We've got a dozen small memorial and architectural stone workshops waiting for the same thing: a CNC gantry machine that saws a block to shape and then engraves it, without the stone being moved between the two. Today they use two machines and lose half a day on each set-up. We're a young firm, so I need the first three cutting in customers' yards this year, then about 40 a year.

The stone is granite and marble, up to 1.0 by 2.1 m and 350 mm high, with up to 2.4 t on the table, set down by an overhead crane. They stock 700 mm diamond blades with a 50 mm bore and engraving bits with 12 mm shanks. It must cut through a 150 mm slab. Reckon on 300 N at the blade and 200 N at the bit. I want 20 m/min between cuts and carved detail within 0.3 mm. Everything gets wet and gritty, two shifts a day. The bay is 4.0 m wide, 4.6 m deep and 2.7 m high, and that includes whatever moves. The riggers' forklift lifts 4 t. On site there's 380 V three-phase with 20 kW to spare, air at 6 bar, cutting water at 4 bar and a 60 mm drain hose. The electrical cabinet and the water tank stand apart and are a separate job. People walk all round it, so there must be an emergency stop within reach at each corner, and the blade must stand still within 3 s.

It has to cost us less than €30,000 to build, without the cabinet. We have a general machine and fabrication shop, and within an hour's drive there are foundries, moulders, forges, heat treaters, grinders, sheet-metal firms, large-part millers, coaters and electronics assemblers.

---

**What the bay and the block decide**

The bay settles the first question. If a 2.1 m block travels under a fixed bridge, it needs twice its own length, plus the distance between the two tools: well over 4.2 m before there is any frame. So the stone stays put and the gantry moves.

It could run on floor rails with tall moving legs, but then the rails lie in the slurry. I raise the rails on two side beams with their tops at 795 mm, and the gantry needs only low saddles. Under the beam 605 mm stays free above the table.

The second question is how to carry two tools. On one carriage, every engraving move would drag the saw along: about 650 kg on a 1,600 N drive, or 2.5 m/s². On its own carriage the engraving head is about 210 kg and gets 7.6 m/s². I take two carriages on one beam. The price is width, as they can't pass each other. Their centres stay at least 430 mm apart, so each travels 1,690 mm and both reach the same 1,170 mm of the 1,340 mm table. The left 170 mm belongs to the saw alone.

The blade stands 458 mm ahead of the bit. For both to cover the table's 2,400 mm, the gantry needs a stroke of 2,860 mm.

**A bed without castings**

A cast bed of this size needs a large pattern and months of waiting, for 40 a year. I weld the bed from S235 tube: legs and side beams 180 mm square, bearers 100 x 160 x 6. It is stress-relieved, then a portal mill faces the rail pads and table bars in line. That choice serves both the cost and this year's first machines.

The side beams run 1,133 mm past the rear legs. With both heads at one side, that beam carries about 8.1 kN. If it all sat on the rear block, 710 mm behind the leg, the free beam would dip FL³/3EI = 0.17 mm, over half the accuracy allowed. A mitred knee props it 779 mm behind the leg.

The table is eleven bolted steel slats, 15 mm thick, instead of a milled slotted plate. They lie on five grooved bars, each above a bearer, and M12 T-bolts slide in the slots. A 2.4 t block on two battens puts about 1.6 kN on each slat. Midway between bars that is 47 MPa, but 0.7 mm of sag, so battens belong over the bars. Two of them load two bearers with 11.8 kN each, which sag about 3 mm, counted with free ends; battens over four bars halve that. The controller therefore takes its zero from the loaded stone.

Floor, sills and splash walls are 3 mm sheet and tube, welded tight. A 60 mm spigot drains the tray through the left wall.

**Long axes and a heavy saw**

At 20 m/min a 10 mm lead screw turns at 2,000 rpm. A 32 mm screw some 3 m long whips below 1,000 rpm. So X and Y have helical racks. A 5.4 N m servo, a 10:1 gearbox and a pinion of 31.8 mm radius give 1,700 N, or 1,600 N after losses. The same set serves four times: one for each carriage and one at each side of the gantry. The gantry is 3,160 mm between rails and only 360 mm long over its block centres, so driven from one side it would skew. Together its motors move about 1,275 kg at 2.5 m/s² before friction.

The end blocks have only 21 mm of rail to spare, so the Y stop posts must hold a runaway. At the motors' full 30 m/min the gantry brings about 190 J, their rotors included, and their peak push of 8.2 kN adds 82 J over 10 mm of buffer. If one post takes it all, that is some 54 kN, 67 mm above the side beam. A post 30 mm square would bend. Mine are 100 mm long along the beam, which leaves about 73 MPa.

The beam is a 200 x 500 x 8 tube. Two rails 340 mm apart on 50 mm pads already need 390 mm of its face. With both heads in the middle it sags 0.06 mm. If all 440 kg of the saw carriage hung at the blade, twist would add 0.15 mm there, and each block on the X rails would carry 4.6 kN square to the beam's face and 1.1 kN of weight, against a 38.7 kN rating. The controller keeps the saw parked during engraving, or its twist would show in the carving.

Each column is a 24 mm plate with two 15 mm cheeks, two rails and a 32 x 10 ball screw. An 8.3 N m servo gives about 4.6 kN. Even the whole saw carriage weighs only 4.3 kN, and a 40 mm air cylinder takes a further 630 N off the screw. Spring brakes of 19.6 N m, good for 12 kN at the screw, hold both heads when the power fails. The saw's column is steel; the engraving column is aluminium, as it carries less and moves more.

**Keeping the motor out of the cut**

A four-pole motor on the arbor would drive a 700 mm blade at 53 m/s, down in the slurry. I put a 7.5 kW motor 724 mm higher and drive down through three B belts, 125 to 160 mm. The blade then turns at 1,133 rpm, 41.5 m/s at the rim, with about 60 N m. The arbor is 42CrMo4 in two taper roller bearings 316 mm apart, with the blade 90 mm ahead of the front one. Seals, V-rings and grease keep grit out. The lowest screw heads under the housing are 102 mm below the axis, which leaves 248 mm for depth of cut.

Engraving uses a bought 5.5 kW water-cooled spindle with an ER25 collet, in a split aluminium clamp. Its slide has two 60 x 40 ribs down to the clamp.

**Forty a year, in grit**

Covers are laser-cut and bent sheet: mostly powder-coated DC01, and stainless 304 round the blade and at the front. Plates with seats are milled. Pinions are hobbed and hardened. Nothing needs a die or a mould. Pleated bellows and the slides cover the rails, but a fully raised head would leave up to 125 mm of its upright rails bare at the foot. So a 3 mm rubber apron, clamped under each slide by a steel strip, hangs in front of them; the saw's bends over the stone in cuts deeper than 225 mm. An oil pump feeds blocks, nuts and pinions.

Motor leads and hoses run unbroken from the right rear leg through a chain beside the right side beam; those for the heads go on through one chain for each carriage. Shelves part power from signals.

**Building and servicing it**

The bed is levelled first, then gets slats, rails and racks. The saddles go on with their drives already fitted. The beam is lowered, squared and bolted, and only then are beam feet and saddles reamed together and dowelled. Columns, heads, cables and covers follow. For a new blade, four screws free the guard's face. The motor covers lift off while the cables stay in place.

**Check against the brief**

- Stone 1.0 x 2.1 m: met for engraving and for cuts across it, 1,170 x 2,400 mm for both tools; missed for cuts along it. With the gantry at the rear, 2.3 m of table is open to the crane.
- Height 350 mm: met. The raised blade clears the table by 407 mm and the bit by 459 mm, so battens under such a stone may be 50 mm high.
- 150 mm slab: met, but on battens, as the blade stops 7 mm above the steel. Beyond 190 mm the saw's water nozzles must be bent up.
- 300 N at the blade: missed along the rim, where 60 N m gives 171 N. Motor and belts must be sized anew for 105 N m, within the 20 kW.
- 200 N at the bit: met. At the rim of a 12 mm bit that is 1.2 N m of the spindle's 2.9 N m, and the weakest axis pushes with 1,600 N.
- Tools and supplies: met for the blades, on a 49.94 mm seat for their 50 mm bore, for the 12 mm shanks, by the collet, and for air, as the cylinder is rated at 6 bar. The flow that 4 bar of water gives at the nozzles has to be measured.
- 2.4 t: met, at 47 MPa in the slats and about 60 MPa in a bearer, where S235 yields at 235 MPa, with the sag named above.
- 20 m/min: met in X and Y, at 25 m/min. The heads rise and fall at only 6 and 8 m/min. Is that enough for the buyer?
- Detail within 0.3 mm: to be tested. I estimate that the engraving slide yields 0.04 mm at 200 N; rails and joints add to that.
- Bay: met. It is 3.56 m wide and 2.42 m high. The bed is 3.97 m long, and 4.18 m with the saw swept out in front.
- Under 4 t: met by estimate, 3,150 kg.
- 20 kW: to be tested. With 12.5 kW at the blade for 105 N m, motor ratings add up to at least 24 kW of output. Saw and bit never cut together, which leaves 18.5 kW. At 85% efficiency that draws about 22 kW, so the controller bars rapid moves of the axes while the saw cuts.
- Stops: missed. There is one at each corner of the bed, but the fence named below puts them out of reach until they sit on it. Blade at rest in 3 s: to be tested with the cabinet. Stopping the 13.3 kg blade in 2 s takes about 50 N m.
- €30,000: not costed. The welded bed, slatted table, repeated drive set and single rail size serve it, but bought parts and shop hours must be priced before release.
- Three machines this year, then 40 a year: not shown. It needs a schedule with the suppliers' delivery times.
- Two shifts a day in wet grit: not shown. The life of bearings, belts and bellows must be calculated, and the seals tried in slurry.

Weak spots: the blade can't swivel, so it saws only across the table, and a cut along the table means turning the stone. A 2.1 m stone is too long for that, as the saw travels only 1,690 mm across. So the saw head must swivel by 90° and lock; reach, weight and cost have to be worked out. The heads' conduits get pushed aside when the carriages close up, which would chafe them, so they need another path. While the bit works the front 270 mm or so of the table, the raised blade stands out over the front panel, as it does for a blade change; the controller allows that only with the blade at rest. Even then the moving head can crush a passer-by, so the bay needs a fence with gates locked until all stands still, and the stop buttons on it. The fence's gates, the crane's way in and its place in the 220 mm left at each side have to be worked out.

**A saw that can't turn, an open bay**

Four of the changes asked for here aren't in the model that follows. The swivel, the saw's drive, the conduits' path and the fence hold up its release.

design.py (build123d, millimetres) builds the pieces and their assembly, and ends with product, the parts list, where each made piece names the folder of its shop programs. Part 1 of 5:

FILE: design.py
"""Stone-cutting CNC gantry with a 700 mm diamond saw and an engraving spindle, each on its own carriage and slide."""
import math
from collections import defaultdict, namedtuple
from contextlib import contextmanager

from build123d import *


UP, DOWN, LEFT, RIGHT, FRONT, BACK = (0, 0, 1), (0, 0, -1), (-1, 0, 0), (1, 0, 0), (0, -1, 0), (0, 1, 0)
ORIGIN = [(0, 0, 0)]


def pair(half, middle=0):
    return (middle - half, middle + half)


def row(count, pitch, middle=0):
    return [middle + (k - (count - 1) / 2) * pitch for k in range(count)]


def grid(xs, ys, zs):
    xs, ys, zs = (v if isinstance(v, (list, tuple)) else [v] for v in (xs, ys, zs))
    return [(x, y, z) for x in xs for y in ys for z in zs]


def ring(pcd, centre, angles=(45, 135, 225, 315)):
    x, y, z = centre
    return [(x + pcd / 2 * math.cos(math.radians(a)), y + pcd / 2 * math.sin(math.radians(a)), z) for a in angles]


def shifted(points, way, by):
    return [tuple(Vector(p) + Vector(way) * by) for p in points]


def mirrored(half):
    """An outline that is symmetric about its upright axis, from its right half."""
    return [*half, *[(-a, b) for a, b in reversed(half) if a]]


def inset(line, by):
    """The line that runs beside an open line, on its left."""
    points = [Vector(p) for p in line]
    normals = [Vector(a.Y - b.Y, b.X - a.X).normalized() for a, b in zip(points, points[1:])]
    moved = [p + (m + n) * (by / (1 + m.dot(n))) for p, m, n in zip(points, [normals[0], *normals], [*normals, normals[-1]])]
    return [(p.X, p.Y) for p in moved]


# ---------------------------------------------------------------- Sizes: stock and standard parts
SHEET, PLATE, FRAME_T = 2, 24, 3  # covers; 25 flat faced on both sides; end frames of the bellows
PITCH = {3: 0.5, 4: 0.7, 5: 0.8, 6: 1, 8: 1.25, 10: 1.5, 12: 1.75, 16: 2, 20: 2.5}
CLEARANCE = {3: 3.4, 4: 4.5, 5: 5.5, 6: 6.6, 8: 9, 10: 11, 12: 13.5, 16: 17.5}
COUNTERBORE = {5: (10, 5.5), 6: (11, 7), 8: (14, 9), 10: (18, 11)}
CAP_HEAD = {3: (5.5, 2.5), 4: (7, 3), 5: (8.5, 4), 6: (10, 5), 8: (13, 6), 10: (16, 8), 12: (18, 10)}  # ISO 4762: head, key
BUTTON_HEAD = {5: (9.5, 2.75, 3), 6: (10.5, 3.3, 4), 10: (17.5, 5.5, 6)}  # ISO 7380: head, height, key
LEAD_IN, SLIP = 1, 0.04  # chamfer at the mouth of a seat; play of a pilot, off the shaft
EDGE_BREAK = 0.3  # on the cut edges that a hand meets
PIPE_D, PIPE_PITCH = 13.16, 1.337  # G1/4
RAIL_W, RAIL_H, RAIL_PITCH, RAIL_SINK = 28, 26, 80, 12  # size 30 profile rail
SHOULDER, RAIL_PIN, RAIL_PIN_HOLE = 3, (6, 20), 5.98  # each rail is pushed against a milled shoulder or two pins that stand so high
BLOCK_H, BLOCK_W, BLOCK_L, BLOCK_BODY, BLOCK_HOLES = 45, 60, 97.4, 70, 20
MODULE, TEETH, HELIX, PRESSURE, BACKLASH = 2, 30, 19.528, 20, 0.25  # 200 mm a turn; the rack is shifted in its holes to take up the backlash
PINION_R = MODULE * TEETH / math.cos(math.radians(HELIX)) / 2
PINION_W, PINION_L, PINION_HUB, PINION_DROP = 22, 60, 45, 68  # drop: from the gearbox's face to the pinion's end
PINION_RECESS, PINION_WASHER = (36, 12), (34, 4)  # an end screw takes the thrust of the helix
PINION_TWIST = math.degrees(PINION_W * math.tan(math.radians(HELIX)) / PINION_R)
RACK, X_RACK_L, Y_RACK_L = 24, 2640, 3000
RACK_PITCH, RACK_HOLE_Y, RACK_HOLE = 125, -14, 7  # the holes give 0.5 each way
SERVO, SERVO_PCD, SERVO_SHAFT, SERVO_SHAFT_L, SERVO_FLANGE, PILOT = 130, 145, 22, 55, 12, 110  # 130 servo flange
SERVO_L, BRAKE_SERVO_L = 150, 215
GEARBOX, GEARBOX_PCD, GEARBOX_L, GEARBOX_SHAFT, GEARBOX_FLANGE = 115, 130, 135, 25, 16
KEYS = {20: (6, 2.8), 22: (6, 2.8), 25: (8, 3.3), 38: (10, 3.3), 45: (14, 3.8), 50: (14, 3.8)}  # DIN 6885: width, depth in the hub
BUFFER_D, BUFFER, OVERRUN = 30, 20, 2  # buffer, across and long; its gap at the end of travel
SENSOR_D, SENSOR_L, FLAG, FLAG_HOLES = 12, 70, (60, 14, 25), pair(20)  # reference switches and their flags
POST, Y_POST_L = 30, 100  # the Y posts are longer, along the beam, to hold a runaway gantry
CHAIN_H, CHAIN_PITCH, CHAIN_WALL, SHELF_T = 50, 58, 6, 2
CHAIN_HOLES = grid(14, pair(48), 0)
CHAIN_EAR, CHAIN_EAR_W = 56, 17
TROUGH_W, TROUGH_H, TROUGH_WALL = 180, 40, 4
BRACKET_T = 5
LAYER_ZS, SHELF_Z, LANE_ROOM = (-9, 11), 2, 1.15  # a shelf parts each chain into layers 20 and 16 high; a lane is so many diameters wide
CONDUIT, TIE_REACH = 32, 22  # from a conduit's middle to that of the hose that is tied to it
RACEWAY, RACEWAY_LS = (20, 20, 2), {"Raceway": 2200, "Rear raceway": 2880, "Front raceway": 1400}
FORK_HOLES, VENT = grid(pair(22), 0, 0), (6, 80)
CUFF, CLOTH = 7, 1.2
GROMMET, WINDOW, WINDOW_R = 30, (60, 70), 8  # cable openings in the covers
OILER_PITCH = 12

# ---------------------------------------------------------------- Sizes: bed (origin on the floor, between the front legs' faces)
SIDE_X, LEG, LEG_WALL = 1580, 180, 6
INNER_X = SIDE_X - LEG / 2
BED_L = 2690
LEG_YS = row(3, (BED_L - LEG) / 2, BED_L / 2)
FOOT_Z, FOOT_T, FOOT_STUD = 10, 20, 78  # levelling feet
LEG_WINDOW, LEG_WINDOW_AT = 130, (LEG / 2, 0, 30)  # spanners reach the foot's stud and lock nut through it
SIDE_Z, SIDE_WALL, SIDE_Y, SIDE_L = 615, 8, -137, 3960
SIDE_TOP = SIDE_Z + LEG
LEG_L = SIDE_Z - FOOT_Z - FOOT_T
BEARER, BEARER_Z = (100, 160, 6), 120
TABLE_BAR_YS = row(5, 530, BED_L / 2)
BEARER_YS = [BEARER[0] / 2, *TABLE_BAR_YS, BED_L - BEARER[0] / 2]
TRAY_T = 3
TRAY_Z = BEARER_Z + BEARER[1] / 2 + TRAY_T
DRAIN, DRAIN_Y, DRAIN_Z = (60, 3, 220), 2125, 27  # spigot for a 60 hose, through the left wall and level with the floor
WALL_H = 570
SILL = (50, 110, 6)
SILL_TOP = TRAY_Z + SILL[1]
BRACE, BRACE_ANGLE, BRACE_L, BRACE_Y = (60, 120, 5), 57, 500, 85
KNEE, KNEE_ANGLE, KNEE_L = (100, 100, 5), 60, 900  # under the side beams' rear ends
TABLE_X, TABLE_Y, TABLE_L = -130, 190, 2400  # both tools reach its whole length
TABLE_BAR, BOLT_WAY = (30, 60), (30, 14)  # the head of an M12 T-bolt, DIN 787, slides through the bars under each slot
SLAT_W, SLAT_T, SLOT, SLATS, EDGE_SLAT_W = 120, 15, 15, 9, 55
TABLE_W = SLATS * (SLAT_W + SLOT) + SLOT + 2 * EDGE_SLAT_W
SLAT_XS, EDGE_SLAT_XS = row(SLATS, SLAT_W + SLOT), pair((TABLE_W - EDGE_SLAT_W) / 2)
SLOT_XS = row(SLATS + 1, SLAT_W + SLOT)
TABLE_Z = TRAY_Z + TABLE_BAR[1] + SLAT_T
SLAT_HOLES = grid(0, [y - TABLE_Y for y in TABLE_BAR_YS], 0)
PANEL_H = 280
PANEL_HIGH, PANEL_LOW = grid(pair(1472), 0, 270), grid([*pair(1472), *pair(900), *pair(400)], 0, 70)
PANEL_SLOT = (9, 7)  # under the screws' heads, for the scatter along sill and bearer; ISO 273 coarse across
SETTER_AT, SETTER_POST = (-820, 145, TRAY_Z), (70, 40, 90)  # it measures the blade, ahead of the first cut
BIT_SETTER_AT, BIT_SETTER_POST = (760, 200, TRAY_Z), (70, 40, 32)  # it measures the spindle's bit
SETTER_HOLES, SETTER_GLANDS, BIT_SETTER_GLAND = grid(pair(27), 0, 0), grid(pair(10), 12, 73), (0, -30, 25)
PAD_T = 19  # milled from 25 flat once the weldment is stress-relieved
Y_PAD_XS, Y_PAD_SEAM, Y_RAIL_L, Y_RAIL_X, Y_SENSOR_X = (-80, 70), -80, 3360, -54, 63
Y_RANGE = (-800, 2060)  # from the bit at the table's front end to the blade at its rear end
Y_TROUGH_Y, Y_TROUGH_Z = 780, 480
PLUG, PLUG_HOLES, POWER_Z, SIGNAL_Z = (150, 96, 90), grid(LEG / 2, pair(60), 0), 390, 280  # two connectors on the right rear leg
LEG_EARTH = grid(LEG / 2, 65, (335, 445))
HOSE_PLATE, HOSE_PLATE_AT = (180, 8, 80), (LEG, 28, 175)  # water and air come in below the connectors
UNIONS, UNION_D, UNION_L = [(x, 0, 16 * (-1) ** k) for k, x in enumerate(row(5, 30))], 20, 30
STOPS, STOP_D, STOP_L = grid(LEG / 2, pair(1750, SIDE_L / 2), LEG / 2), 22, 45  # a stop button at each corner of the machine
STOP_WAYS, STOP_WAY_D = grid(0, pair(910, SIDE_L / 2), 0), 16  # their cable leaves by the rear hole; the front one drains the beam

# ---------------------------------------------------------------- Sizes: pedestal (origin on the saddle's top, under the beam's face)
GANTRY_Y = 1290
SADDLE_Z = SIDE_TOP + PAD_T + BLOCK_H + PLATE
SADDLE_W, SADDLE_YS = 250, (-415, 262)
Y_BLOCK_YS, Y_PINION_Y, Y_SENSOR_Y = (-310, -55, 50), -190, -300
Y_RAIL_Y = GANTRY_Y + (sum(Y_RANGE) + Y_BLOCK_YS[0] + Y_BLOCK_YS[-1]) / 2
Y_RACK_Y = GANTRY_Y + sum(Y_RANGE) / 2 + Y_PINION_Y
Y_FLAG_YS = [GANTRY_Y + Y_SENSOR_Y + stroke for stroke in Y_RANGE]
Y_BLOCK_HOLES = grid(pair(BLOCK_HOLES, Y_RAIL_X), [v for y in Y_BLOCK_YS for v in pair(BLOCK_HOLES, y)], 0)
Y_BELLOWS, Y_PLEAT, Y_PLEATS = mirrored([(120, -85), (120, -21), (0, 27)]), 25, 76
Y_FRAME_HOLES = grid(pair(72), 0, -15)
Y_BUFFER_Z = SADDLE_Z - 21 - SIDE_TOP
SKIRT_LINE, SKIRT_HOLES = [(SADDLE_W / 2 - 0.5, -118), (SADDLE_W / 2 - 0.5, -PLATE), (98, -PLATE)], grid(108, row(3, 240), -PLATE)
SADDLE_OILER, SADDLE_OIL_WAY, OIL_WAY_D = (0, -375, 0), (-85, Y_PINION_Y, 0), 16
CAP_T, CAP_L, CAP_H, CAP_FRAME_T = 3, 135, 165, 5
CAP_BOTTOM = SIDE_Z - SADDLE_Z - CAP_T
CAP_HALF = LEG / 2 + CAP_T + 0.05  # the sleeve's flanks lie on the beam
CAP_FACE = mirrored([(CAP_HALF, CAP_BOTTOM), (CAP_HALF, -85), (124, -85), (124, 7), (99, 32)])
CAP_HOLES, CAP_SIDE_HOLES = grid(pair(45), 70, CAP_BOTTOM), grid(0, 120, (CAP_BOTTOM + 32, CAP_BOTTOM + 124))
BEAM_FOOT_W, BEAM_FOOT_YS, BEAM_FOOT_T = 220, (-70, 250), 20
BEAM_FOOT_HOLES, BEAM_DOWELS = grid(row(3, 90), (-48, 228), BEAM_FOOT_T), grid(45, (-48, 228), BEAM_FOOT_T)  # dowels: reamed through foot and saddle once the gantry is square
COVER_X = SADDLE_W / 2 + SHEET
COVER_YS, COVER_H, COVER_CLIP = (-90, 261), 605, 25
HOUSING_Y, HOUSING_ZS, HOUSING_CLIP = SADDLE_YS[0] - FRAME_T - SHEET - 1, (-33, 362), 18
HOUSING_LINE = [(COVER_YS[0], HOUSING_ZS[1]), (HOUSING_Y + HOUSING_CLIP, HOUSING_ZS[1]), (HOUSING_Y, HOUSING_ZS[1] - HOUSING_CLIP), (HOUSING_Y, HOUSING_ZS[0])]
HOUSING_HOLES = grid(0, (-380, -120), -PLATE / 2)
COVER_LINE = [(COVER_X, 1), (COVER_X, COVER_H - COVER_CLIP), (COVER_X - COVER_CLIP, COVER_H), (-COVER_X, COVER_H)]
COVER_HOLES = grid(0, pair(50, sum(COVER_YS) / 2), (100, 440))
PORT_X, PORT_Z, PORT_D, PORT_SLOT = -85, 170, 40, 60  # the Y motor's plugs pass through the beam; the end cover slides off past their leads
Y_CHAIN_AT = (196, 250, -78)
Y_CHAIN_END = GANTRY_Y + Y_CHAIN_AT[1] + sum(Y_RANGE) / 2
Y_ARM_HOLES = grid(SADDLE_W / 2, (200, 240), -PLATE / 2)

# ---------------------------------------------------------------- Sizes: beam (origin in the middle of its lower front edge)
BEAM_Z = SADDLE_Z + BEAM_FOOT_T
BEAM_D, BEAM_H, BEAM_WALL, BEAM_END_T = 200, 500, 8, 8
BEAM_HALF = SIDE_X + SADDLE_W / 2 - BEAM_END_T
COLLAR_X, COLLAR_T = SIDE_X - COVER_X, 5
LEDGE = (120, 20, 3)
X_RAIL_L, X_RAIL_ZS, X_PAD_W = 2640, (80, 420), 50
X_RACK_Y, X_SENSOR = 62, (-100, 150)
X_PINION_Y = X_RACK_Y + PINION_R
X_END, X_APART = 1060, 430  # furthest place of a carriage; least distance between the two
X_FLAG_XS = pair(X_END - X_SENSOR[0])
STOP_BAR, STOP_Z, X_BUFFER_Y = (X_APART - OVERRUN - BUFFER, 30, 30), 250, 29  # it reaches out behind the bellows
PACKER, PACKER_HOLES = (60, 30, 20), grid(pair(20), 0, 0)
SWITCH_ARM_X, SWITCH_ARM_T, GAP_LEAD = 145, 8, 60  # a switch on the saw's stop bar sees the spindle's come, so far ahead that both can brake
GAP_SENSOR_X = X_APART + GAP_LEAD - STOP_BAR[0] / 2
X_STOP = X_END + STOP_BAR[0] / 2 + OVERRUN + BUFFER
X_BELLOWS, X_PLEAT, X_PLEATS = [(196, 582), (-85, 582), (-85, 2)], 28, 42
MIDDLE_PLEATS = 38
X_FRAME_HOLES = [(0, -72, 120), (0, -72, 460), (0, 150, 570)]
X_CHAIN_X, X_CHAIN_Y, X_CHAIN_Z, X_CHAIN_DROP, X_CHAIN_END = 101, 312, 702, 400, 310
X_TROUGH_Z, X_TROUGH_XS = X_CHAIN_Z - X_CHAIN_DROP - CHAIN_H / 2, (300, 1440)
Loop = namedtuple("Loop", "straight sag radius drop width hand")  # upper run of a chain: straight length, angle of its sag, bend radius, height; hand: 1 if its power layer is outermost
SAW_LOOP, SPINDLE_LOOP, Y_LOOP = Loop(160, 15, 185, X_CHAIN_DROP, 80, -1), Loop(30, 28, 125, X_CHAIN_DROP, 80, 1), Loop(380, 4, 148, 300, 137, 1)
DUCT_XS, DUCT_Z, DUCT_SINK, COLLAR_NOTCH = (130, 1280), PORT_Z - BEAM_FOOT_T, 18, (47, 60)  # open cable trays under the troughs
BOX, BOX_Z, BOX_BACK, ENTRY, ENTRY_Y = (240, 110, 190), 120, 10, (170, 30), 85  # sealed terminal box, for 24 V only
BOX_SEAL = 1.5
BOX_HOLES, LID_HOLES = grid(pair(135), 0, pair(65)), grid(pair(110), BOX[1], pair(85))
STRIP_Z, STRIP_H = 30, 42
STRIP_HOLES = grid(pair(87), 0, STRIP_Z)
BOARD, BOARD_Z, BOARD_LIFT, BOARD_HOLE = (140, 60, 1.6), -55, 10, 3.2
SWITCHES = ("Y right", "X2", "Z2", "gap", "Z1", "X1", "Y left")
BOARD_INPUTS, BOARD_TRUNK, ENTRY_X = grid(row(len(SWITCHES), 16), -20, 0), (0, 20, 0), 68
BOARD_HOLES = grid(pair(65), pair(25), 0)
STRIP_TAPS, BOARD_TAPS = shifted(STRIP_HOLES, BACK, BOX_BACK), [(x, BOX_BACK, BOARD_Z + y) for x, y, _ in BOARD_HOLES]
BEAM_EARTH, CHAIN_EARTHS = (1380, BEAM_D, 250), grid(pair(120), BEAM_D, 300)
PUMP_AT, PUMP_HOLES, PUMP_OUTLETS = (-1250, BEAM_D, 420), grid(pair(70), 0, 0), grid(row(4, OILER_PITCH, -30), 8, 42)

# ---------------------------------------------------------------- Sizes: carriages and columns (origin as the beam's, at the carriage's middle)
Column = namedtuple("Column", "name x side seat top cheek_y hood bellows slide_w slide_l drop range rail blocks rib")
SAW = Column("Saw", -620, 1, 290, 907, -164, 320, 324, 280, 630, 370, (-175, 225), 900, (-50, -245), 310)
SPINDLE = Column("Spindle", 440, -1, 260, 1062, -204, 264, 256, 250, 525, 480, (-120, 335), 1050, (-50, -390), 830)
CHEEK_T, SEAT_BOTTOM = 15, 6  # seats, cheeks and their bellows frames run so far over the ledge, which stays as welded
SEAT_BACK = -PAD_T - BLOCK_H
SEAT_FRONT, SEAT_MID = SEAT_BACK - PLATE, SEAT_BACK - PLATE / 2
GUIDE_XS = pair(85)  # X blocks and Z rails
GUIDE_HOLE_XS = [v for x in GUIDE_XS for v in pair(BLOCK_HOLES, x)]
X_BLOCK_HOLES = grid(GUIDE_HOLE_XS, SEAT_FRONT, [v for z in X_RAIL_ZS for v in pair(BLOCK_HOLES, z)])
STOP_BAR_HOLES = shifted(PACKER_HOLES, (0, SEAT_FRONT, STOP_Z), 1)
DRIVE_Z, DRIVE_BACK = BEAM_H + PAD_T + BLOCK_H + PLATE, 197
DRIVE_HOLES = grid([*pair(40), *pair(115)], SEAT_FRONT, DRIVE_Z - PLATE / 2)
MESH_SHIM = 1  # peeled from 2, it sets each X pinion's own depth in the rack
CARRIAGE_OILER, CARRIAGE_WAY, CARRIAGE_WAY_D = (0, 15, 0), (0, -42, 0), 25
MOTOR_COVER_H, MOTOR_COVER_CLIP = 300, 35
COVER_SPLIT, BACK_T, SKIRT = 26, 4, 82  # the cables stay with the front part and the back; the part between them lifts off
COVER_RAIL, COVER_RAIL_YS, COVER_RAIL_HOLES = (15, 20), (-58, 192), grid(0, (-20, 120), 0)
COVER_SCREWS = grid(0, (-45, 10, 60, 175), 10)
CARRIAGE_EARTH = (95, 60)
MOTOR_COVER_HOLES = grid([*pair(100), *pair(130)], DRIVE_BACK, -PLATE / 2)
CABLE_WAY, CABLE_WAY_D = (85, -15), 70
HOSE_AT, LANE_X = (-15, 230), 101
RISER, RIB_TOP = 40, -15  # two ribs, welded behind each slide and then milled, stand on its blocks
SLIDE_BACK = SEAT_FRONT - BLOCK_H - RISER
SLIDE_FRONT = SLIDE_BACK - PLATE
FLAP_W, FLAP_T, FLAP_STRIP_T = 220, 3, 5  # rubber aprons, clamped under the slides
FLAP_HOLES = grid(row(3, 90), SLIDE_BACK - 10, 0)
SUPPORT_H, SUPPORT_W, SUPPORT_EAR = 48, 106, 22  # BK25 and BF25
SCREW_Y, SCREW_Z, SCREW_D, SCREW_L, LEAD, JOURNAL = SEAT_FRONT - SUPPORT_H, -137, 32, 600, 10, 25
SUPPORT_HOLES = grid(pair(42.5), -SUPPORT_EAR, (15, 37)), grid(pair(42.5), -SUPPORT_EAR, -SCREW_L - 15)
NUT_D, NUT_PCD, NUT_ANGLES, NUT_FLANGE, NUT_Z = 50, 65, (0, 45, 135, 180, 225, 315), 12, -30  # DIN 69051 ball nut
NUT_BRACKET = (100, 70, 50)
NUT_BRACKET_HOLES = grid(pair(41), SLIDE_FRONT, (NUT_Z - 12, NUT_Z - 38))
STOP_RING_L, SUPPORT_ZS, COUPLING_Z = 27, (5, 47), 67
STOP_BLOCK, STOP_BLOCK_BORE, STOP_PAD = (90, 75, 76), 36, 6  # keeps the blade off the table
STOP_BLOCK_HOLES = grid(pair(31), SUPPORT_H - STOP_BLOCK[1], STOP_BLOCK[2] / 2)
TOP_HOLES = grid([*pair(100), *pair(118)], SEAT_MID, PLATE)
HOOD_YS, HOOD_H, HOOD_CLIP = (-206, 42), 300, 15
HOOD_HOLES, HOOD_POST, HOOD_POST_ZS = grid(0, (-150, 20), PLATE / 2), 15, (40, 280)
HOOD_POST_HOLES = grid(0, HOOD_YS[1] - SHEET - HOOD_POST / 2, (70, 260))
GLAND_AT, GLAND_D = (-120, 90), 40
Z_PLEAT, Z_PLEATS = 20, 20
Z_FRAME_HOLES = grid(pair(85), -182, 0)
Z_SENSOR = (123, -112, -530)
Z_FLAG, Z_FLAG_T = [(-168, -180), (-138, -180), (-138, 0), (-102, 0), (-102, 40), (-168, 40)], 6  # from the edge that trips the switch
Z_FLAG_X, Z_FLAG_HOLES, HOME_LEAD = GUIDE_XS[1] + BLOCK_W / 2, grid(0, SLIDE_BACK + RISER / 2, (-125, -170)), 10
CYLINDER_AT, CYLINDER_D, CYLINDER_L, CYLINDER_NOSE, LUG_T = (-120, -242), 46, 572, 32, 15
LUG_W, CYLINDER_CAP = 60, 24
LUG_HOLES = grid(pair(18, CYLINDER_AT[0]), (-180, -125), PLATE + LUG_T)

# ---------------------------------------------------------------- Sizes: saw head (origin on the arbor's axis, in the plane of the beam's face)
ARM_X, ARM_T, ARM_NECK = 115, 8, -628
HOUSING_YS, HOUSING_D, HOUSING_SEAT, HOUSING_BORE = (-690, -330), 140, 136, 105
HOUSING_L = HOUSING_YS[1] - HOUSING_YS[0]
BULKHEAD_H, STRAP_W, STRAP_H, SPLIT = 190, 220, 90, 1
STRAP_IN = 40  # the straps grip inboard of the bearings
BULKHEAD_YS = (HOUSING_YS[0] + STRAP_IN, HOUSING_YS[1] - STRAP_IN - PLATE)
STRAP_HOLES = grid(pair(88), PLATE / 2, -STRAP_H)
DECK_W, DECK_Y, DECK_Z, DECK_T, MOTOR_PLATE_Z = 350, -700, 520, 12, 592
STUDS, STUD_NUT = grid(pair(152), (-345, -675), 0), 14.8
STUD_L, STUD_UP = 165, 45  # run up through the deck, the studs lift the motor 50 further
MOTOR_H, MOTOR_D, MOTOR_L, MOTOR_SHAFT, MOTOR_SHAFT_L, MOTOR_FOOT = 132, 258, 425, 38, 80, 16  # IEC 132M B3
MOTOR_SHOULDER, MOTOR_FEET = 45, grid(pair(108), (-89, -267), 0)
MOTOR_EARTH = (-155, -600, 0)
PULLEY_Y, MOTOR_Z = -310, MOTOR_PLATE_Z + MOTOR_H
PULLEY_RECESS = (64, 10)  # sinks the motor pulley's end screw
MOTOR_Y = PULLEY_Y - PULLEY_RECESS[1]
MOTOR_PULLEY, ARBOR_PULLEY, PULLEY_L, PULLEY_RIM, PULLEY_HUB = 125, 160, 82, 64, 80
GROOVES, GROOVE_DEPTH, GROOVE_ANGLE = row(3, 19, PULLEY_L - PULLEY_RIM / 2), 15, 34  # ISO 4183 section B, datum diameters up to 190
END_WASHER = (60, 6)
BELT_W, BELT_H, BELT_TOP = 14, 11, 4.2  # section B: datum width, height, height over the datum line
BEARING_D, BEARING_OD, BEARING_T = 60, 110, 23.75  # 30212
CUP_Z, END_PLAY, O_RING, O_GROOVE = 10, 0.1, (105, 2.5), (106, 3.15, 4)  # end play when cold; groove: diameter, width, place
LID_T, LID_SPIGOT, LID_PCD, LID_ANGLES, SEAL_OD, SEAL_T = 12, 11, 123, range(30, 360, 60), 80, 8
SHIM = LID_SPIGOT - CUP_Z + END_PLAY / 2  # peeled from 1.5
LID_COLLAR, V_SEAT, V_RING_L, V_RING_GIVE = (92, 104, 10), (76, -8), 7, 0.9  # the collar overlaps the flange's hub as a labyrinth, with a V-ring behind it
NIPPLE_AT, GREASE_R, RELIEF_VALVE_AT = (-HOUSING_SEAT / 2, 0, -LID_T / 2), 45, (-HOUSING_D / 2, 0, HOUSING_L / 2)  # grease goes through each bearing and out at the middle
LID_BORE, LID_RECESS, SEAL_Z, CUP_SEAT, CUP_BORE = 62, 98, -4, 32, BEARING_OD + 0.02  # H7: the cups slide
BLADE_D, BLADE_T, BLADE_BORE, KERF, SEGMENTS = 700, 4.5, 50, 6, 46
FLANGE_D, FLANGE_T, FLANGE_L, FLANGE_PILOT, FLANGE_HOLE = 180, 20, 50, 9, 31
FLANGE_HUB, RELIEF = 90, (27, 4)
PULLEY_SEAT, ARBOR_COLLAR, ARBOR_THREAD = 45, 70, 30
# Stations along the arbor, forward from the housing's rear face
ARBOR_TAIL, ARBOR_REAR, ARBOR_FRONT, ARBOR_NECK, ARBOR_NOSE = -100, -20, 376, 438, 478
BLADE_Y = HOUSING_YS[1] - ARBOR_FRONT - FLANGE_L - BLADE_T / 2
COLLAR_ENDS = (CUP_Z + BEARING_T, HOUSING_L - CUP_Z - BEARING_T)
ARBOR_JOURNAL = BEARING_D + 0.02  # m6
TAIL_SEATS = (PULLEY_SEAT - SLIP, ARBOR_REAR), (ARBOR_JOURNAL, COLLAR_ENDS[0])
NOSE_SEATS = (ARBOR_THREAD, ARBOR_NECK), (BLADE_BORE - 0.06, ARBOR_FRONT), (ARBOR_JOURNAL, COLLAR_ENDS[1])
ARBOR_KEYS, KEY_L, KEY_H, KEY_SEAT = ((PULLEY_SEAT, -60), (BLADE_BORE, 404)), 40, 9, 5.5
GUARD_YS, GUARD_BACK_T, GUARD_NOTCH = (-812, HOUSING_YS[0]), 4, 96
GUARD = mirrored([(382, -60), (382, 260), (246, 396)])
GUARD_LID, GUARD_BAND, GUARD_BAND_Z = inset(GUARD, -SHEET - 0.3), 20, 70  # the face is a lid, and comes off for a change of blade
GUARD_SCREW_Y = GUARD_YS[0] + SHEET + GUARD_BAND / 2
GUARD_SCREWS = {RIGHT: [(-GUARD[0][0], GUARD_SCREW_Y, 30)], LEFT: [(GUARD[0][0], GUARD_SCREW_Y, 100)], DOWN: grid(pair(130), GUARD_SCREW_Y, GUARD[2][1])}
GUARD_HOLES = grid(pair(148), HOUSING_YS[0] + ARM_T, (30, 160))
GUARD_TAPS = grid(GUARD[0][0], (-725, -780), -20)
SHROUD = mirrored([(ARM_X + ARM_T + SHEET, -580), (ARM_X + ARM_T + SHEET, ARM_NECK - 4), (35, -688)])[::-1]
SHROUD_HOLES = grid(0, -600, (240, 460))
BELT_COVER_X, BELT_COVER_YS, BELT_COVER_H = 80, (-306, -210), 330
BELT_COVER_HOLES, SHIELD_HOLES = grid(pair(95), (-290, -270), 0), grid(pair(60), -326, 0)
SAW_FORK, CLIP_AT, CLIP_HOLES = (ARM_X + ARM_T, -500, 410), (150, -490, 0), grid(0, pair(28), 0)
PAN_Z, PAN_HOLES = -95, grid(0, (-305, -225), 20)
PAN_X, PAN_YS = ARM_X + ARM_T + SHEET, (HOUSING_YS[1] - STRAP_IN + 2, SLIDE_FRONT - 8)
PAN_LINE = [(-PAN_X, 35), (-PAN_X, PAN_Z), (PAN_X, PAN_Z), (PAN_X, 35)]

# ---------------------------------------------------------------- Sizes: spindle head (origin at the slide's top, in the plane of the beam's face)
HANGER_W, HANGER_ZS = 230, (-SPINDLE.rib, -SPINDLE.slide_l)
SPINDLE_FORK, HANGER_EARTH = (-58, SLIDE_FRONT, -390), (0, SLIDE_FRONT, -680)
SPINDLE_Y, SPINDLE_Z, SPINDLE_D, SPINDLE_L, NOSE_L = -300, -650, 125, 275, 65
COLLET_Z, BIT_D, BIT_L, BIT_OUT = -380, 12, 85, 53
CLAMP_Z, CLAMP_W, CLAMP_H, CLAMP_R, CLAMP_EAR = -825, 180, 120, 75, 46
CLAMP_HOLES = grid(pair(78), -CLAMP_EAR, row(3, 40, CLAMP_H / 2))
CLAMP_BACK = SLIDE_FRONT - SPINDLE_Y
CLAMP_BASE_HOLES = grid(pair(38), CLAMP_BACK, pair(35, CLAMP_H / 2))
CLAMP_TAP = (CLAMP_W / 2, -23.5, 40)
APRON_X, APRON_ZS, PILLAR_L = 110, (-525, -250), 100
APRON_Y = SLIDE_FRONT - PILLAR_L - SHEET
APRON_LINE = [(-APRON_X, SLIDE_FRONT - 1), (-APRON_X, APRON_Y), (APRON_X, APRON_Y), (APRON_X, SLIDE_FRONT - 1)]
APRON_PORT_Y, APRON_HOSE_X = -258, -85
CONDUIT_Z = -128
CONDUIT_BEND = ((-315, -210, 20), (-1, -1.1, -3.6)), ((-310, -245, -80), (1, -0.4, -1.4)), ((-215, APRON_PORT_Y, CONDUIT_Z), RIGHT)  # place and heading at each tie
APRON_HOLES = grid(pair(97), SLIDE_FRONT, (-288, -505))
OILERS = grid(pair(52), SLIDE_FRONT, -15)
OIL_HOLES = grid(pair(68), SLIDE_FRONT, -135)
WATER_BLOCK, WATER_HOLES = (25, 45, 40), grid(0, pair(15), 0)
BEAD, NOZZLE_BORE, VALVE_H, VALVE_STEM = 14, 6, 58, (0, 0, 20)
Nozzle = namedtuple("Nozzle", "drop radius span rise")
SPINDLE_NOZZLE, SHORT_NOZZLE, LONG_NOZZLE = Nozzle(20, 54, 108, 75), Nozzle(45, 65, 130, 160), Nozzle(20, 65, 230, 90)


# ---------------------------------------------------------------- Features
ON_FOOT = (Align.CENTER, Align.CENTER, Align.MIN)
CUT = Mode.SUBTRACT


def facing(point, way):
    return Plane(origin=point, z_dir=way).location


def across(axis, at):
    """The sketch plane square to an axis: it shows y-z, x-z or x-y."""
    return {"x": Plane.YZ.offset(at), "y": Plane.XZ.offset(-at), "z": Plane.XY.offset(at)}[axis]


def pull(sketch, axis, ends, mode=Mode.ADD):
    extrude(across(axis, min(ends)) * sketch, amount=max(ends) - min(ends), dir={"x": RIGHT, "y": BACK, "z": UP}[axis], mode=mode)


def prism(axis, outline, ends, mode=Mode.ADD):
    with BuildSketch(mode=Mode.PRIVATE) as section:
        Polygon(*outline, align=None)
    pull(section.sketch, axis, ends, mode)


def slab(xs, ys, zs, mode=Mode.ADD):
    with Locations((min(xs), min(ys), min(zs))):
        Box(*(max(v) - min(v) for v in (xs, ys, zs)), align=Align.MIN, mode=mode)


def boss(points, way, d, length, mode=Mode.ADD):
    with Locations(*[facing(p, way) for p in points]):
        Cylinder(d / 2, length, align=ON_FOOT, mode=mode)


def hexagon(flats, zs, mode=Mode.ADD):
    with BuildSketch(mode=Mode.PRIVATE) as section:
        RegularPolygon(flats / 2, 6, major_radius=False)
    pull(section.sketch, "z", zs, mode)


def turned(profile, mode=Mode.ADD):
    """A body of revolution about z from (radius, z) corners."""
    with BuildSketch(Plane.XZ, mode=Mode.PRIVATE) as section:
        Polygon(*profile, align=None)
    revolve(section.sketch, Axis.Z, mode=mode)


def drill(points, way, d, depth):
    boss(points, way, d, depth, CUT)


def clear(points, way, screw, depth):
    drill(points, way, CLEARANCE[screw], depth)


def counterbore(points, way, screw, depth):
    clear(points, way, screw, depth)
    drill(points, way, *COUNTERBORE[screw])


def tap(points, way, screw, depth):
    """A blind thread, drilled three pitches deeper."""
    drill(points, way, screw, depth)
    drill(points, way, round(screw - PITCH[screw] + 0.01, 1), depth + 3 * PITCH[screw])


def tap_through(points, way, screw, wall):
    drill(points, way, screw, wall)


def seat_bore(point, d, depth):
    """A bore down from a face, with its lead-in."""
    drill([point], DOWN, d, depth)
    with Locations(facing(point, DOWN)):
        Cone(d / 2 + LEAD_IN, d / 2, LEAD_IN, align=ON_FOOT, mode=CUT)


def window(axis, centre, size, ends, radius=WINDOW_R):
    with BuildSketch(mode=Mode.PRIVATE) as section:
        with Locations(centre):
            RectangleRounded(*size, radius)
    pull(section.sketch, axis, ends, CUT)


def keyway(d, zs):
    slab((0, d / 2 + KEYS[d][1]), pair(KEYS[d][0] / 2), zs, CUT)


def key(d, zs):
    slab((0, d / 2 + KEYS[d][1] - 0.3), pair(KEYS[d][0] / 2 - 0.01), zs)


def box_tube(axis, size, ends, centre=(0, 0)):
    """Cold-formed hollow section (width, height, wall)."""
    w, h, wall = size
    with BuildSketch(mode=Mode.PRIVATE) as section:
        with Locations(centre):
            RectangleRounded(w, h, 2 * wall)
            RectangleRounded(w - 2 * wall, h - 2 * wall, wall, mode=CUT)
    pull(section.sketch, axis, ends)


def folded(axis, line, ends, t=SHEET):
    """Sheet that lies on the left of a line, bent at each corner to an inner radius of 1.25 t."""
    other, radius = inset(line, t), 1.25 * t
    with BuildSketch(mode=Mode.PRIVATE) as section:
        Polygon(*line, *other[::-1], align=None)
        for a, b, c, d in zip(line, line[1:], line[2:], other[1:]):
            turns_left = (Vector(b) - Vector(a)).cross(Vector(c) - Vector(b)).Z > 0
            for corner, r in zip((d, b) if turns_left else (b, d), (radius, radius + t)):
                fillet(section.vertices().sort_by_distance((*corner, 0))[0], r)
    pull(section.sketch, axis, ends)


def infill(axis, line, ends, closing=(), t=SHEET):
    """A flat plate that fits inside a folded sheet."""
    inner = inset(line, t)
    with BuildSketch(mode=Mode.PRIVATE) as section:
        Polygon(*inner, *closing, align=None)
        fillet([section.vertices().sort_by_distance((*p, 0))[0] for p in inner[1:-1]], 1.25 * t)
    pull(section.sketch, axis, ends)


def vents(y, z):
    with BuildSketch(mode=Mode.PRIVATE) as slots:
        with Locations(*[(x, z) for x in row(7, 16)]):
            SlotOverall(VENT[1], VENT[0], rotation=90)
    pull(slots.sketch, "y", pair(5, y), CUT)


def break_edges(sheet, edge, t=SHEET):
    """Chamfers the edges that are cut so far, on both sides of a sheet; 0 leaves them as the laser does."""
    skins = [face for face in sheet.faces().filter_by(GeomType.PLANE) if face.area > t * face.outer_wire().length]
    bend_lines = sheet.faces().filter_by(GeomType.CYLINDER).edges().filter_by(GeomType.LINE)
    if edge:
        chamfer([e for face in skins for e in face.edges() if e not in bend_lines], edge)


def rail_holes(length):
    return row(int((length - 20) // RAIL_PITCH) + 1, RAIL_PITCH)


def rack_holes(length):
    return grid(row(length // RACK_PITCH, RACK_PITCH), RACK_HOLE_Y, RACK)


def oiler_holes(outlets):
    return grid(pair((outlets + 1) * OILER_PITCH / 2), 0, 0)


# ---------------------------------------------------------------- Bed
def make_leg():
    with BuildPart() as leg:
        box_tube("z", (LEG, LEG, LEG_WALL), (0, LEG_L))
        drill([LEG_WINDOW_AT], LEFT, LEG_WINDOW, LEG_WALL)
        chamfer(leg.edges().filter_by(GeomType.CIRCLE).group_by(Axis.X)[-1], EDGE_BREAK)
    return leg.part


def make_plug_leg():
    with BuildPart() as leg:
        add(make_leg())
        tap_through(shifted(shifted(PLUG_HOLES, UP, POWER_Z) + shifted(PLUG_HOLES, UP, SIGNAL_Z) + LEG_EARTH, DOWN, FOOT_Z + FOOT_T), LEFT, 6, LEG_WALL)
    return leg.part


def make_hose_plate():
    w, t, h = HOSE_PLATE
    with BuildPart() as plate:
        slab(pair(w / 2), (-t, 0), pair(h / 2))
        tap_through(UNIONS, FRONT, UNION_D, t)
    return plate.part


def make_foot_plate():
    with BuildPart() as plate:
        with BuildSketch():
            RectangleRounded(LEG, LEG, 2 * LEG_WALL)
        extrude(amount=FOOT_T)
        tap_through(ORIGIN, UP, 20, FOOT_T)
    return plate.part


def make_side_beam():
    with BuildPart() as beam:
        box_tube("y", (LEG, LEG, SIDE_WALL), (0, SIDE_L), (0, LEG / 2))
        tap_through([(x, v, 0) for x, y, _ in CAP_HOLES for v in (y, SIDE_L - y)], UP, 6, SIDE_WALL)
        for x, way in zip(pair(LEG / 2), (RIGHT, LEFT)):
            tap_through([(x, v, z + SADDLE_Z - SIDE_Z) for _, y, z in CAP_SIDE_HOLES for v in (y, SIDE_L - y)], way, 6, SIDE_WALL)
        tap_through(STOPS, LEFT, STOP_D, SIDE_WALL)
        drill(STOP_WAYS, UP, STOP_WAY_D, SIDE_WALL)
    return beam.part


def make_lower_rail():
    with BuildPart() as rail:
        box_tube("y", BEARER, (0, LEG_YS[1] - LEG_YS[0] - LEG))
        drill([(0, 100, -BEARER[1] / 2)], UP, 6.6, BEARER[2])  # vent
    return rail.part


def make_bearer():
    with BuildPart() as bearer:
        box_tube("x", BEARER, pair(INNER_X))
        drill([(0, 0, -BEARER[1] / 2)], UP, 6.6, BEARER[2])  # vent
    return bearer.part


def make_front_bearer():
    with BuildPart() as bearer:
        add(make_bearer())
        tap_through([(x, -BEARER[0] / 2, z - BEARER_Z) for x, _, z in PANEL_LOW], BACK, 6, BEARER[2])
    return bearer.part


def make_sill():
    with BuildPart() as sill:
        box_tube("x", SILL, pair(INNER_X), (SILL[0] / 2, SILL[1] / 2))
        tap_through(shifted(PANEL_HIGH, DOWN, TRAY_Z), BACK, 6, SILL[2])
    return sill.part


def strut(size, length, angle):
    """A tube along x, mitred to stand across a square corner."""
    with BuildPart() as tube:
        box_tube("x", size, (-size[1], length + size[1]))
        a = math.radians(angle)
        split(bisect_by=Plane(origin=(0, 0, 0), z_dir=(math.sin(a), 0, math.cos(a))), keep=Keep.TOP)
        split(bisect_by=Plane(origin=(length, 0, 0), z_dir=(math.cos(a), 0, -math.sin(a))), keep=Keep.BOTTOM)
        drill([(length / 2, 0, -size[1] / 2)], UP, 6.6, size[2])  # vent
    return tube.part


def make_brace():
    return strut(BRACE, BRACE_L, BRACE_ANGLE)


def make_knee():
    return strut(KNEE, KNEE_L, KNEE_ANGLE)


def make_floor():
    with BuildPart() as floor:
        slab(pair(INNER_X), (0, BED_L / 2), (-TRAY_T, 0))
    return floor.part


def make_drain():
    d, wall, length = DRAIN
    with BuildPart() as pipe:
        boss(ORIGIN, DOWN, d, length)
        drill(ORIGIN, DOWN, d - 2 * wall, length)
        chamfer(pipe.edges().group_by(Axis.Z)[0], EDGE_BREAK)  # by hand
    return pipe.part


def make_splash_wall():
    with BuildPart() as wall:
        slab(pair(TRAY_T / 2), pair(BED_L / 2 - LEG + 30), (0, WALL_H))
    return wall.part


def make_drain_wall():
    y, xs = DRAIN_Y - BED_L / 2, pair(TRAY_T / 2)
    with BuildPart() as wall:
        add(make_splash_wall())
        drill([(xs[0], y, DRAIN_Z)], RIGHT, DRAIN[0] - 2 * DRAIN[1], TRAY_T)
        slab(xs, pair(10, y), (0, DRAIN_Z), CUT)
    return wall.part


def make_table_bar():
    width, height = TABLE_BAR
    with BuildPart() as bar:
        slab(pair(TABLE_W / 2), pair(width / 2), (0, height))
        for x in SLOT_XS:
            slab(pair(BOLT_WAY[0] / 2, x), pair(width / 2), (height - BOLT_WAY[1], height), CUT)
        tap(grid([*SLAT_XS, *EDGE_SLAT_XS], 0, height), DOWN, 8, 14)
    return bar.part


def make_slat(width=SLAT_W):
    with BuildPart() as slat:
        slab(pair(width / 2), (0, TABLE_L), (-SLAT_T, 0))
        counterbore(SLAT_HOLES, DOWN, 8, SLAT_T)
    return slat.part


def make_edge_slat():
    return make_slat(EDGE_SLAT_W)


def make_front_panel(edge=EDGE_BREAK):
    with BuildPart() as panel:
        slab(pair(INNER_X), (-SHEET, 0), (SHEET - PANEL_H, SHEET))
        break_edges(panel, edge)
        with BuildSketch(Plane.XZ):
            with Locations(*[(x, z - SILL_TOP) for x, _, z in PANEL_HIGH + PANEL_LOW]):
                SlotOverall(*PANEL_SLOT)
        extrude(amount=SHEET, mode=CUT)
    return panel.part


def make_panel_lip(edge=EDGE_BREAK):  # welded on, as the fold is longer than the brake
    with BuildPart() as lip:
        slab(pair(INNER_X - 5), (0, SILL[0]), (0, SHEET))
        break_edges(lip, edge)
    return lip.part


def make_setter_post(size=SETTER_POST):
    with BuildPart() as post:
        Box(*size, align=ON_FOOT)
        tap(shifted(SETTER_HOLES, UP, size[2]), DOWN, 5, 12)
    return post.part


def make_bit_setter_post():
    return make_setter_post(BIT_SETTER_POST)


def make_raceway(name="Raceway"):
    with BuildPart() as tube:
        box_tube("x", RACEWAY, pair(RACEWAY_LS[name] / 2))
    return tube.part


def make_rear_raceway():
    return make_raceway("Rear raceway")


def make_front_raceway():
    return make_raceway("Front raceway")


def y_pad(ends):
    with BuildPart() as pad:
        slab(Y_PAD_XS, ends, (-PAD_T, 0))
        slab((Y_PAD_XS[0], Y_RAIL_X - RAIL_W / 2), ends, (0, SHOULDER))
        tap_through(grid(Y_RAIL_X, rail_holes(Y_RAIL_L), 0), DOWN, 8, PAD_T)
        tap_through([(PINION_R - y, Y_RACK_Y - Y_RAIL_Y + x, 0) for x, y, _ in rack_holes(Y_RACK_L)], DOWN, 6, PAD_T)
        tap_through(grid(Y_SENSOR_X, [y + v - Y_RAIL_Y for y in Y_FLAG_YS for v in FLAG_HOLES], 0), DOWN, 5, PAD_T)
    return pad.part


def make_y_pad():
    return y_pad((-Y_RAIL_L / 2, Y_PAD_SEAM))


def make_rear_y_pad():
    return y_pad((Y_PAD_SEAM, Y_RAIL_L / 2))


def stop_post(height, length=POST):
    with BuildPart() as post:
        slab((POST / 2 - length, POST / 2), pair(POST / 2), (0, height + 12))
        tap([(POST / 2, 0, height)], LEFT, 8, 20)
    return post.part


def make_y_stop_post():
    return stop_post(Y_BUFFER_Z, Y_POST_L)


def make_x_stop_post():
    return stop_post(X_BUFFER_Y)


def make_flag():
    with BuildPart() as flag:
        Box(*FLAG, align=ON_FOOT)
        counterbore(grid(FLAG_HOLES, 0, FLAG[2]), DOWN, 5, FLAG[2])
    return flag.part


def trough(length, holes=()):
    with BuildPart() as channel:
        slab((0, length), pair(TROUGH_W / 2), (-TROUGH_WALL, TROUGH_H - TROUGH_WALL))
        slab((0, length), pair(TROUGH_W / 2 - TROUGH_WALL), (0, TROUGH_H), CUT)
        roots = channel.edges().filter_by(Axis.X).group_by(Axis.Z)[1]
        chamfer([e for e in channel.edges() if e not in roots], EDGE_BREAK)  # by hand
        if holes:
            clear(holes, DOWN, 6, TROUGH_WALL)
    return channel.part


def make_y_trough():
    lane = LEG / 2 + TROUGH_W / 2 - Y_CHAIN_AT[0]
    return trough(BED_L - Y_TROUGH_Y, [(Y_CHAIN_END - Y_TROUGH_Y - x, lane + y, 0) for x, y, _ in CHAIN_HOLES])


def make_x_trough():
    length, lane, inboard = X_TROUGH_XS[1] - X_TROUGH_XS[0], X_CHAIN_Y - BEAM_D - TROUGH_W / 2, X_CHAIN_END - X_TROUGH_XS[0]
    return trough(length, [(v, lane + y, 0) for x, y, _ in CHAIN_HOLES for v in (inboard + x, length - inboard - x)])


def make_cap_face(edge=EDGE_BREAK):
    with BuildPart() as face:
        prism("y", CAP_FACE, (-CAP_T, 0))
        fillet(face.edges().filter_by(Axis.Y), 3)
        break_edges(face, edge, CAP_T)
        clear(Y_FRAME_HOLES, FRONT, 5, CAP_T)
    return face.part


def make_cap_sleeve():
    top = CAP_BOTTOM + CAP_H
    with BuildPart() as sleeve:
        folded("y", [(-CAP_HALF, top), (-CAP_HALF, CAP_BOTTOM), (CAP_HALF, CAP_BOTTOM), (CAP_HALF, top)], (0, CAP_L), CAP_T)
        clear(CAP_HOLES, UP, 6, CAP_T)
        clear(shifted(CAP_SIDE_HOLES, LEFT, CAP_HALF), RIGHT, 6, 2 * CAP_HALF)
    return sleeve.part


def y_frame(hole, t):
    skirt = Y_BELLOWS[0][1]
    with BuildPart() as frame:
        prism("y", [*Y_BELLOWS, (-85, skirt), (-85, -30), (85, -30), (85, skirt)], (0, t))
        drill(Y_FRAME_HOLES, BACK, hole, t)
    return frame.part


def make_cap_frame():
    return y_frame(5, CAP_FRAME_T)


def make_saddle_frame():
    return y_frame(CLEARANCE[5], FRAME_T)


# ---------------------------------------------------------------- Gantry
def gearbox_seat(x, y):
    seat_bore((x, y, 0), PILOT, PLATE)
    counterbore(ring(GEARBOX_PCD, (x, y, -PLATE)), UP, 8, PLATE)

def make_saddle():
    with BuildPart() as saddle:
        slab(pair(SADDLE_W / 2), SADDLE_YS, (-PLATE, 0))
        gearbox_seat(0, Y_PINION_Y)
        counterbore(Y_BLOCK_HOLES, DOWN, 8, PLATE)
        tap_through(shifted(BEAM_FOOT_HOLES, DOWN, BEAM_FOOT_T), DOWN, 12, PLATE)
        drill(shifted(BEAM_DOWELS, DOWN, BEAM_FOOT_T), DOWN, 10, PLATE)
        tap_through([(Y_SENSOR_X, Y_SENSOR_Y, 0)], DOWN, SENSOR_D, PLATE)
        for x, way in zip(pair(SADDLE_W / 2), (RIGHT, LEFT)):
            tap(shifted(HOUSING_HOLES, RIGHT, x), way, 6, 12)
        for y, way in zip(SADDLE_YS, (BACK, FRONT)):
            tap(shifted(Y_FRAME_HOLES, BACK, y), way, 5, 12)
        tap(Y_ARM_HOLES, LEFT, 6, 14)
        tap([(side * x, sum(SADDLE_YS) / 2 + y, z) for x, y, z in SKIRT_HOLES for side in (-1, 1)], UP, 5, 12)
        tap(shifted(oiler_holes(4), SADDLE_OILER, 1), DOWN, 4, 10)
        drill([SADDLE_OIL_WAY], DOWN, OIL_WAY_D, PLATE)
    return saddle.part


def make_saddle_skirt():
    with BuildPart() as skirt:
        folded("y", SKIRT_LINE, pair((SADDLE_YS[1] - SADDLE_YS[0]) / 2 - 1))
        clear(SKIRT_HOLES, DOWN, 5, SHEET)
    return skirt.part


def make_pinion():
    """Right-hand helical pinion, cut with its backlash."""
    angle = math.atan(math.tan(math.radians(PRESSURE)) / math.cos(math.radians(HELIX)))
    base, root, tip = PINION_R * math.cos(angle), PINION_R - 1.25 * MODULE, PINION_R + MODULE

    def flank(radius, tooth, side):
        roll = math.acos(min(base / radius, 1))
        half = math.pi / TEETH / 2 - BACKLASH / PINION_R / 2 + math.tan(angle) - angle - math.tan(roll) + roll
        at = 2 * math.pi * tooth / TEETH + side * half
        return (radius * math.cos(at), radius * math.sin(at))

    with BuildPart() as pinion:
        with BuildSketch(mode=Mode.PRIVATE) as teeth:
            with BuildLine():
                for k in range(TEETH):
                    for side in (-1, 1):
                        Line(flank(root, k, side), flank(base, k, side))
                        ThreePointArc(*[flank(r, k, side) for r in (base, PINION_R, tip)])
                    Line(flank(tip, k, -1), flank(tip, k, 1))
                    Line(flank(root, k, 1), flank(root, k + 1, -1))
            make_face()
        add(Solid.extrude_linear_with_rotation(teeth.face(), (0, 0, 0), (0, 0, PINION_W), PINION_TWIST))
        boss([(0, 0, PINION_W)], UP, PINION_HUB, PINION_L - PINION_W)
        seat_bore((0, 0, PINION_L), GEARBOX_SHAFT, PINION_L)
        keyway(GEARBOX_SHAFT, (0, PINION_L))
        drill(ORIGIN, UP, *PINION_RECESS)
    return pinion.part


def make_pinion_washer():
    with BuildPart() as washer:
        boss(ORIGIN, UP, *PINION_WASHER)
        clear(ORIGIN, UP, 10, PINION_WASHER[1])
    return washer.part


def make_beam_foot():
    with BuildPart() as foot:
        slab(pair(BEAM_FOOT_W / 2), BEAM_FOOT_YS, (0, BEAM_FOOT_T))
        clear(BEAM_FOOT_HOLES, DOWN, 12, BEAM_FOOT_T)
        drill(BEAM_DOWELS, DOWN, 10, BEAM_FOOT_T)
    return foot.part


def make_beam():
    with BuildPart() as beam:
        box_tube("x", (BEAM_D, BEAM_H, BEAM_WALL), pair(BEAM_HALF), (BEAM_D / 2, BEAM_H / 2))
        drill(grid(pair(SIDE_X + PORT_X), 0, DUCT_Z), BACK, PORT_D, BEAM_D)
        tap_through([(x, BEAM_D, BOX_Z + z) for x, _, z in BOX_HOLES] + shifted(PUMP_HOLES, PUMP_AT, 1) + [BEAM_EARTH, *CHAIN_EARTHS], FRONT, 6, BEAM_WALL)
        tap_through(grid([x + v for x in X_FLAG_XS for v in FLAG_HOLES], X_SENSOR[1], BEAM_H), DOWN, 5, BEAM_WALL)
    return beam.part


def make_beam_end():
    with BuildPart() as plate:
        slab(pair(BEAM_END_T / 2), (0, BEAM_D), (0, BEAM_H))
        fillet(plate.edges().filter_by(Axis.X), 2 * BEAM_WALL)
        tap_through([(BEAM_END_T / 2, y, z - BEAM_FOOT_T) for _, y, z in COVER_HOLES], LEFT, 6, BEAM_END_T)
    return plate.part


def make_collar(edge=EDGE_BREAK):
    xs, gap = pair(COLLAR_T / 2), SHEET + 1
    with BuildPart() as collar:
        slab(xs, (COVER_YS[0] + gap, COVER_YS[1] - gap), (0, COVER_H - BEAM_FOOT_T - gap))
        window("x", (BEAM_D / 2, 0), (BEAM_D + 0.4, 2 * BEAM_H), xs, 2 * BEAM_WALL)
        slab(xs, (BEAM_D, BEAM_D + COLLAR_NOTCH[0]), pair(COLLAR_NOTCH[1] / 2, DUCT_Z), CUT)
        break_edges(collar, edge, COLLAR_T)
        tap_through(shifted(X_FRAME_HOLES, RIGHT, COLLAR_T / 2), LEFT, 5, COLLAR_T)
    return collar.part


def make_ledge():
    with BuildPart() as ledge:
        box_tube("x", LEDGE, pair(COLLAR_X), (LEDGE[0] / 2, -LEDGE[1] / 2))
    return ledge.part


def make_duct():
    return trough(DUCT_XS[1] - DUCT_XS[0])


def x_pad(holes, screw):
    with BuildPart() as pad:
        slab(pair(X_RAIL_L / 2), pair(X_PAD_W / 2), (-PAD_T, 0))
        tap_through(grid(holes, 0, 0), DOWN, screw, PAD_T)
    return pad.part


def make_x_rail_pad():
    with BuildPart() as pad:
        add(x_pad(rail_holes(X_RAIL_L), 8))
        slab(pair(X_RAIL_L / 2), (-X_PAD_W / 2, -RAIL_W / 2), (0, SHOULDER))
    return pad.part


def make_x_rack_pad():
    return x_pad([x for x, _, _ in rack_holes(X_RACK_L)], 6)


def make_housing_front(edge=EDGE_BREAK):
    with BuildPart() as front:
        folded("x", HOUSING_LINE, pair(COVER_X))
        prism("y", inset(Y_BELLOWS, -2), pair(5, HOUSING_Y), CUT)
        break_edges(front, edge)
    return front.part


def make_housing_side(edge=EDGE_BREAK):
    with BuildPart() as side:
        infill("x", HOUSING_LINE, pair(SHEET / 2), [(COVER_YS[0], HOUSING_ZS[0])])
        break_edges(side, edge)
        clear(shifted(HOUSING_HOLES, RIGHT, SHEET / 2), LEFT, 6, SHEET)
    return side.part


def make_end_cover(edge=EDGE_BREAK):
    middle = sum(COVER_YS) / 2
    with BuildPart() as cover:
        folded("y", COVER_LINE, pair(COVER_YS[1] - middle))
        break_edges(cover, edge)
        clear([(COVER_X, y - middle, z) for _, y, z in COVER_HOLES], LEFT, 6, SHEET)
    return cover.part


def make_end_cover_back():
    with BuildPart() as wall:
        infill("y", COVER_LINE, pair(SHEET / 2), [(-COVER_X, COVER_LINE[0][1])])
    return wall.part


def make_end_cover_wall(edge=EDGE_BREAK):
    with BuildPart() as wall:
        add(make_end_cover_back())
        window("y", (-COVER_X, PORT_Z), (2 * (COVER_X + PORT_X) + PORT_SLOT, PORT_SLOT), pair(SHEET))
        break_edges(wall, edge)
    return wall.part


def make_y_chain_arm(edge=EDGE_BREAK):
    x, y, z = Y_CHAIN_AT
    with BuildPart() as arm:
        folded("y", [(SADDLE_W / 2, -2), (SADDLE_W / 2, z + CHAIN_H / 2), (x + CHAIN_EAR + 2, z + CHAIN_H / 2)], (y - 65, y + 5), BRACKET_T)
        break_edges(arm, edge, BRACKET_T)
        clear(Y_ARM_HOLES, RIGHT, 6, BRACKET_T)
        clear([(x + b, y - a, z + CHAIN_H / 2) for a, b, _ in CHAIN_HOLES], UP, 6, BRACKET_T)
    return arm.part


def make_sensor_board():
    with BuildPart() as board:
        Box(*BOARD, align=ON_FOOT)
        drill(BOARD_HOLES, UP, BOARD_HOLE, BOARD[2])
    return board.part


# ---------------------------------------------------------------- Carriages and columns
def half_width(column):
    return column.seat / 2 + CHEEK_T


def underside(column):
    """How far a slide reaches down from its top, with its hanger."""
    return max(column.slide_l, column.rib)


def cover_rail_x(column):
    return half_width(column) - SHEET - COVER_RAIL[0] / 2


def cheek_holes(column, x):
    return grid(x, SEAT_MID, list(range(column.top - 60, 0, -160)))


def z_block_holes(column):
    return grid(GUIDE_HOLE_XS, SLIDE_FRONT, [v for z in column.blocks for v in pair(BLOCK_HOLES, z)])


def rail_pins(column):
    return grid(pair(GUIDE_XS[1] + (RAIL_W + RAIL_PIN[0]) / 2), SEAT_FRONT, pair(column.rail / 2 - 140, column.top - column.rail / 2))


def z_flags(column):
    """Where each flag's edge lies on the slide, and the way it points: one trips the switch just past the bottom of the stroke, the other near its top."""
    low, high = (Z_SENSOR[2] + column.drop - stroke for stroke in column.range)
    return (low + OVERRUN / 2, 1), (high + HOME_LEAD, -1)


def z_flag_holes(column):
    return [(Z_FLAG_X, y, edge + way * z) for edge, way in z_flags(column) for _, y, z in Z_FLAG_HOLES]


def seat(column):
    with BuildPart() as plate:
        slab(pair(column.seat / 2), (SEAT_FRONT, SEAT_BACK), (SEAT_BOTTOM, column.top))
        counterbore(X_BLOCK_HOLES + DRIVE_HOLES + STOP_BAR_HOLES, BACK, 8, PLATE)
        tap_through(grid(GUIDE_XS, SEAT_FRONT, [column.top - column.rail / 2 + z for z in rail_holes(column.rail)]), BACK, 8, PLATE)
        drill(rail_pins(column), BACK, RAIL_PIN_HOLE, PLATE)
        stop = shifted(STOP_BLOCK_HOLES, DOWN, SCREW_L) if column is SAW else []
        tap_through([(x, SEAT_FRONT, column.top + SCREW_Z + z) for holes in (*SUPPORT_HOLES, stop) for x, _, z in holes], BACK, 10, PLATE)
        tap(shifted(TOP_HOLES, UP, column.top - PLATE), DOWN, 8, 18)
        for x, way in zip(pair(column.seat / 2), (RIGHT, LEFT)):
            tap(cheek_holes(column, x), way, 6, 14)
    return plate.part
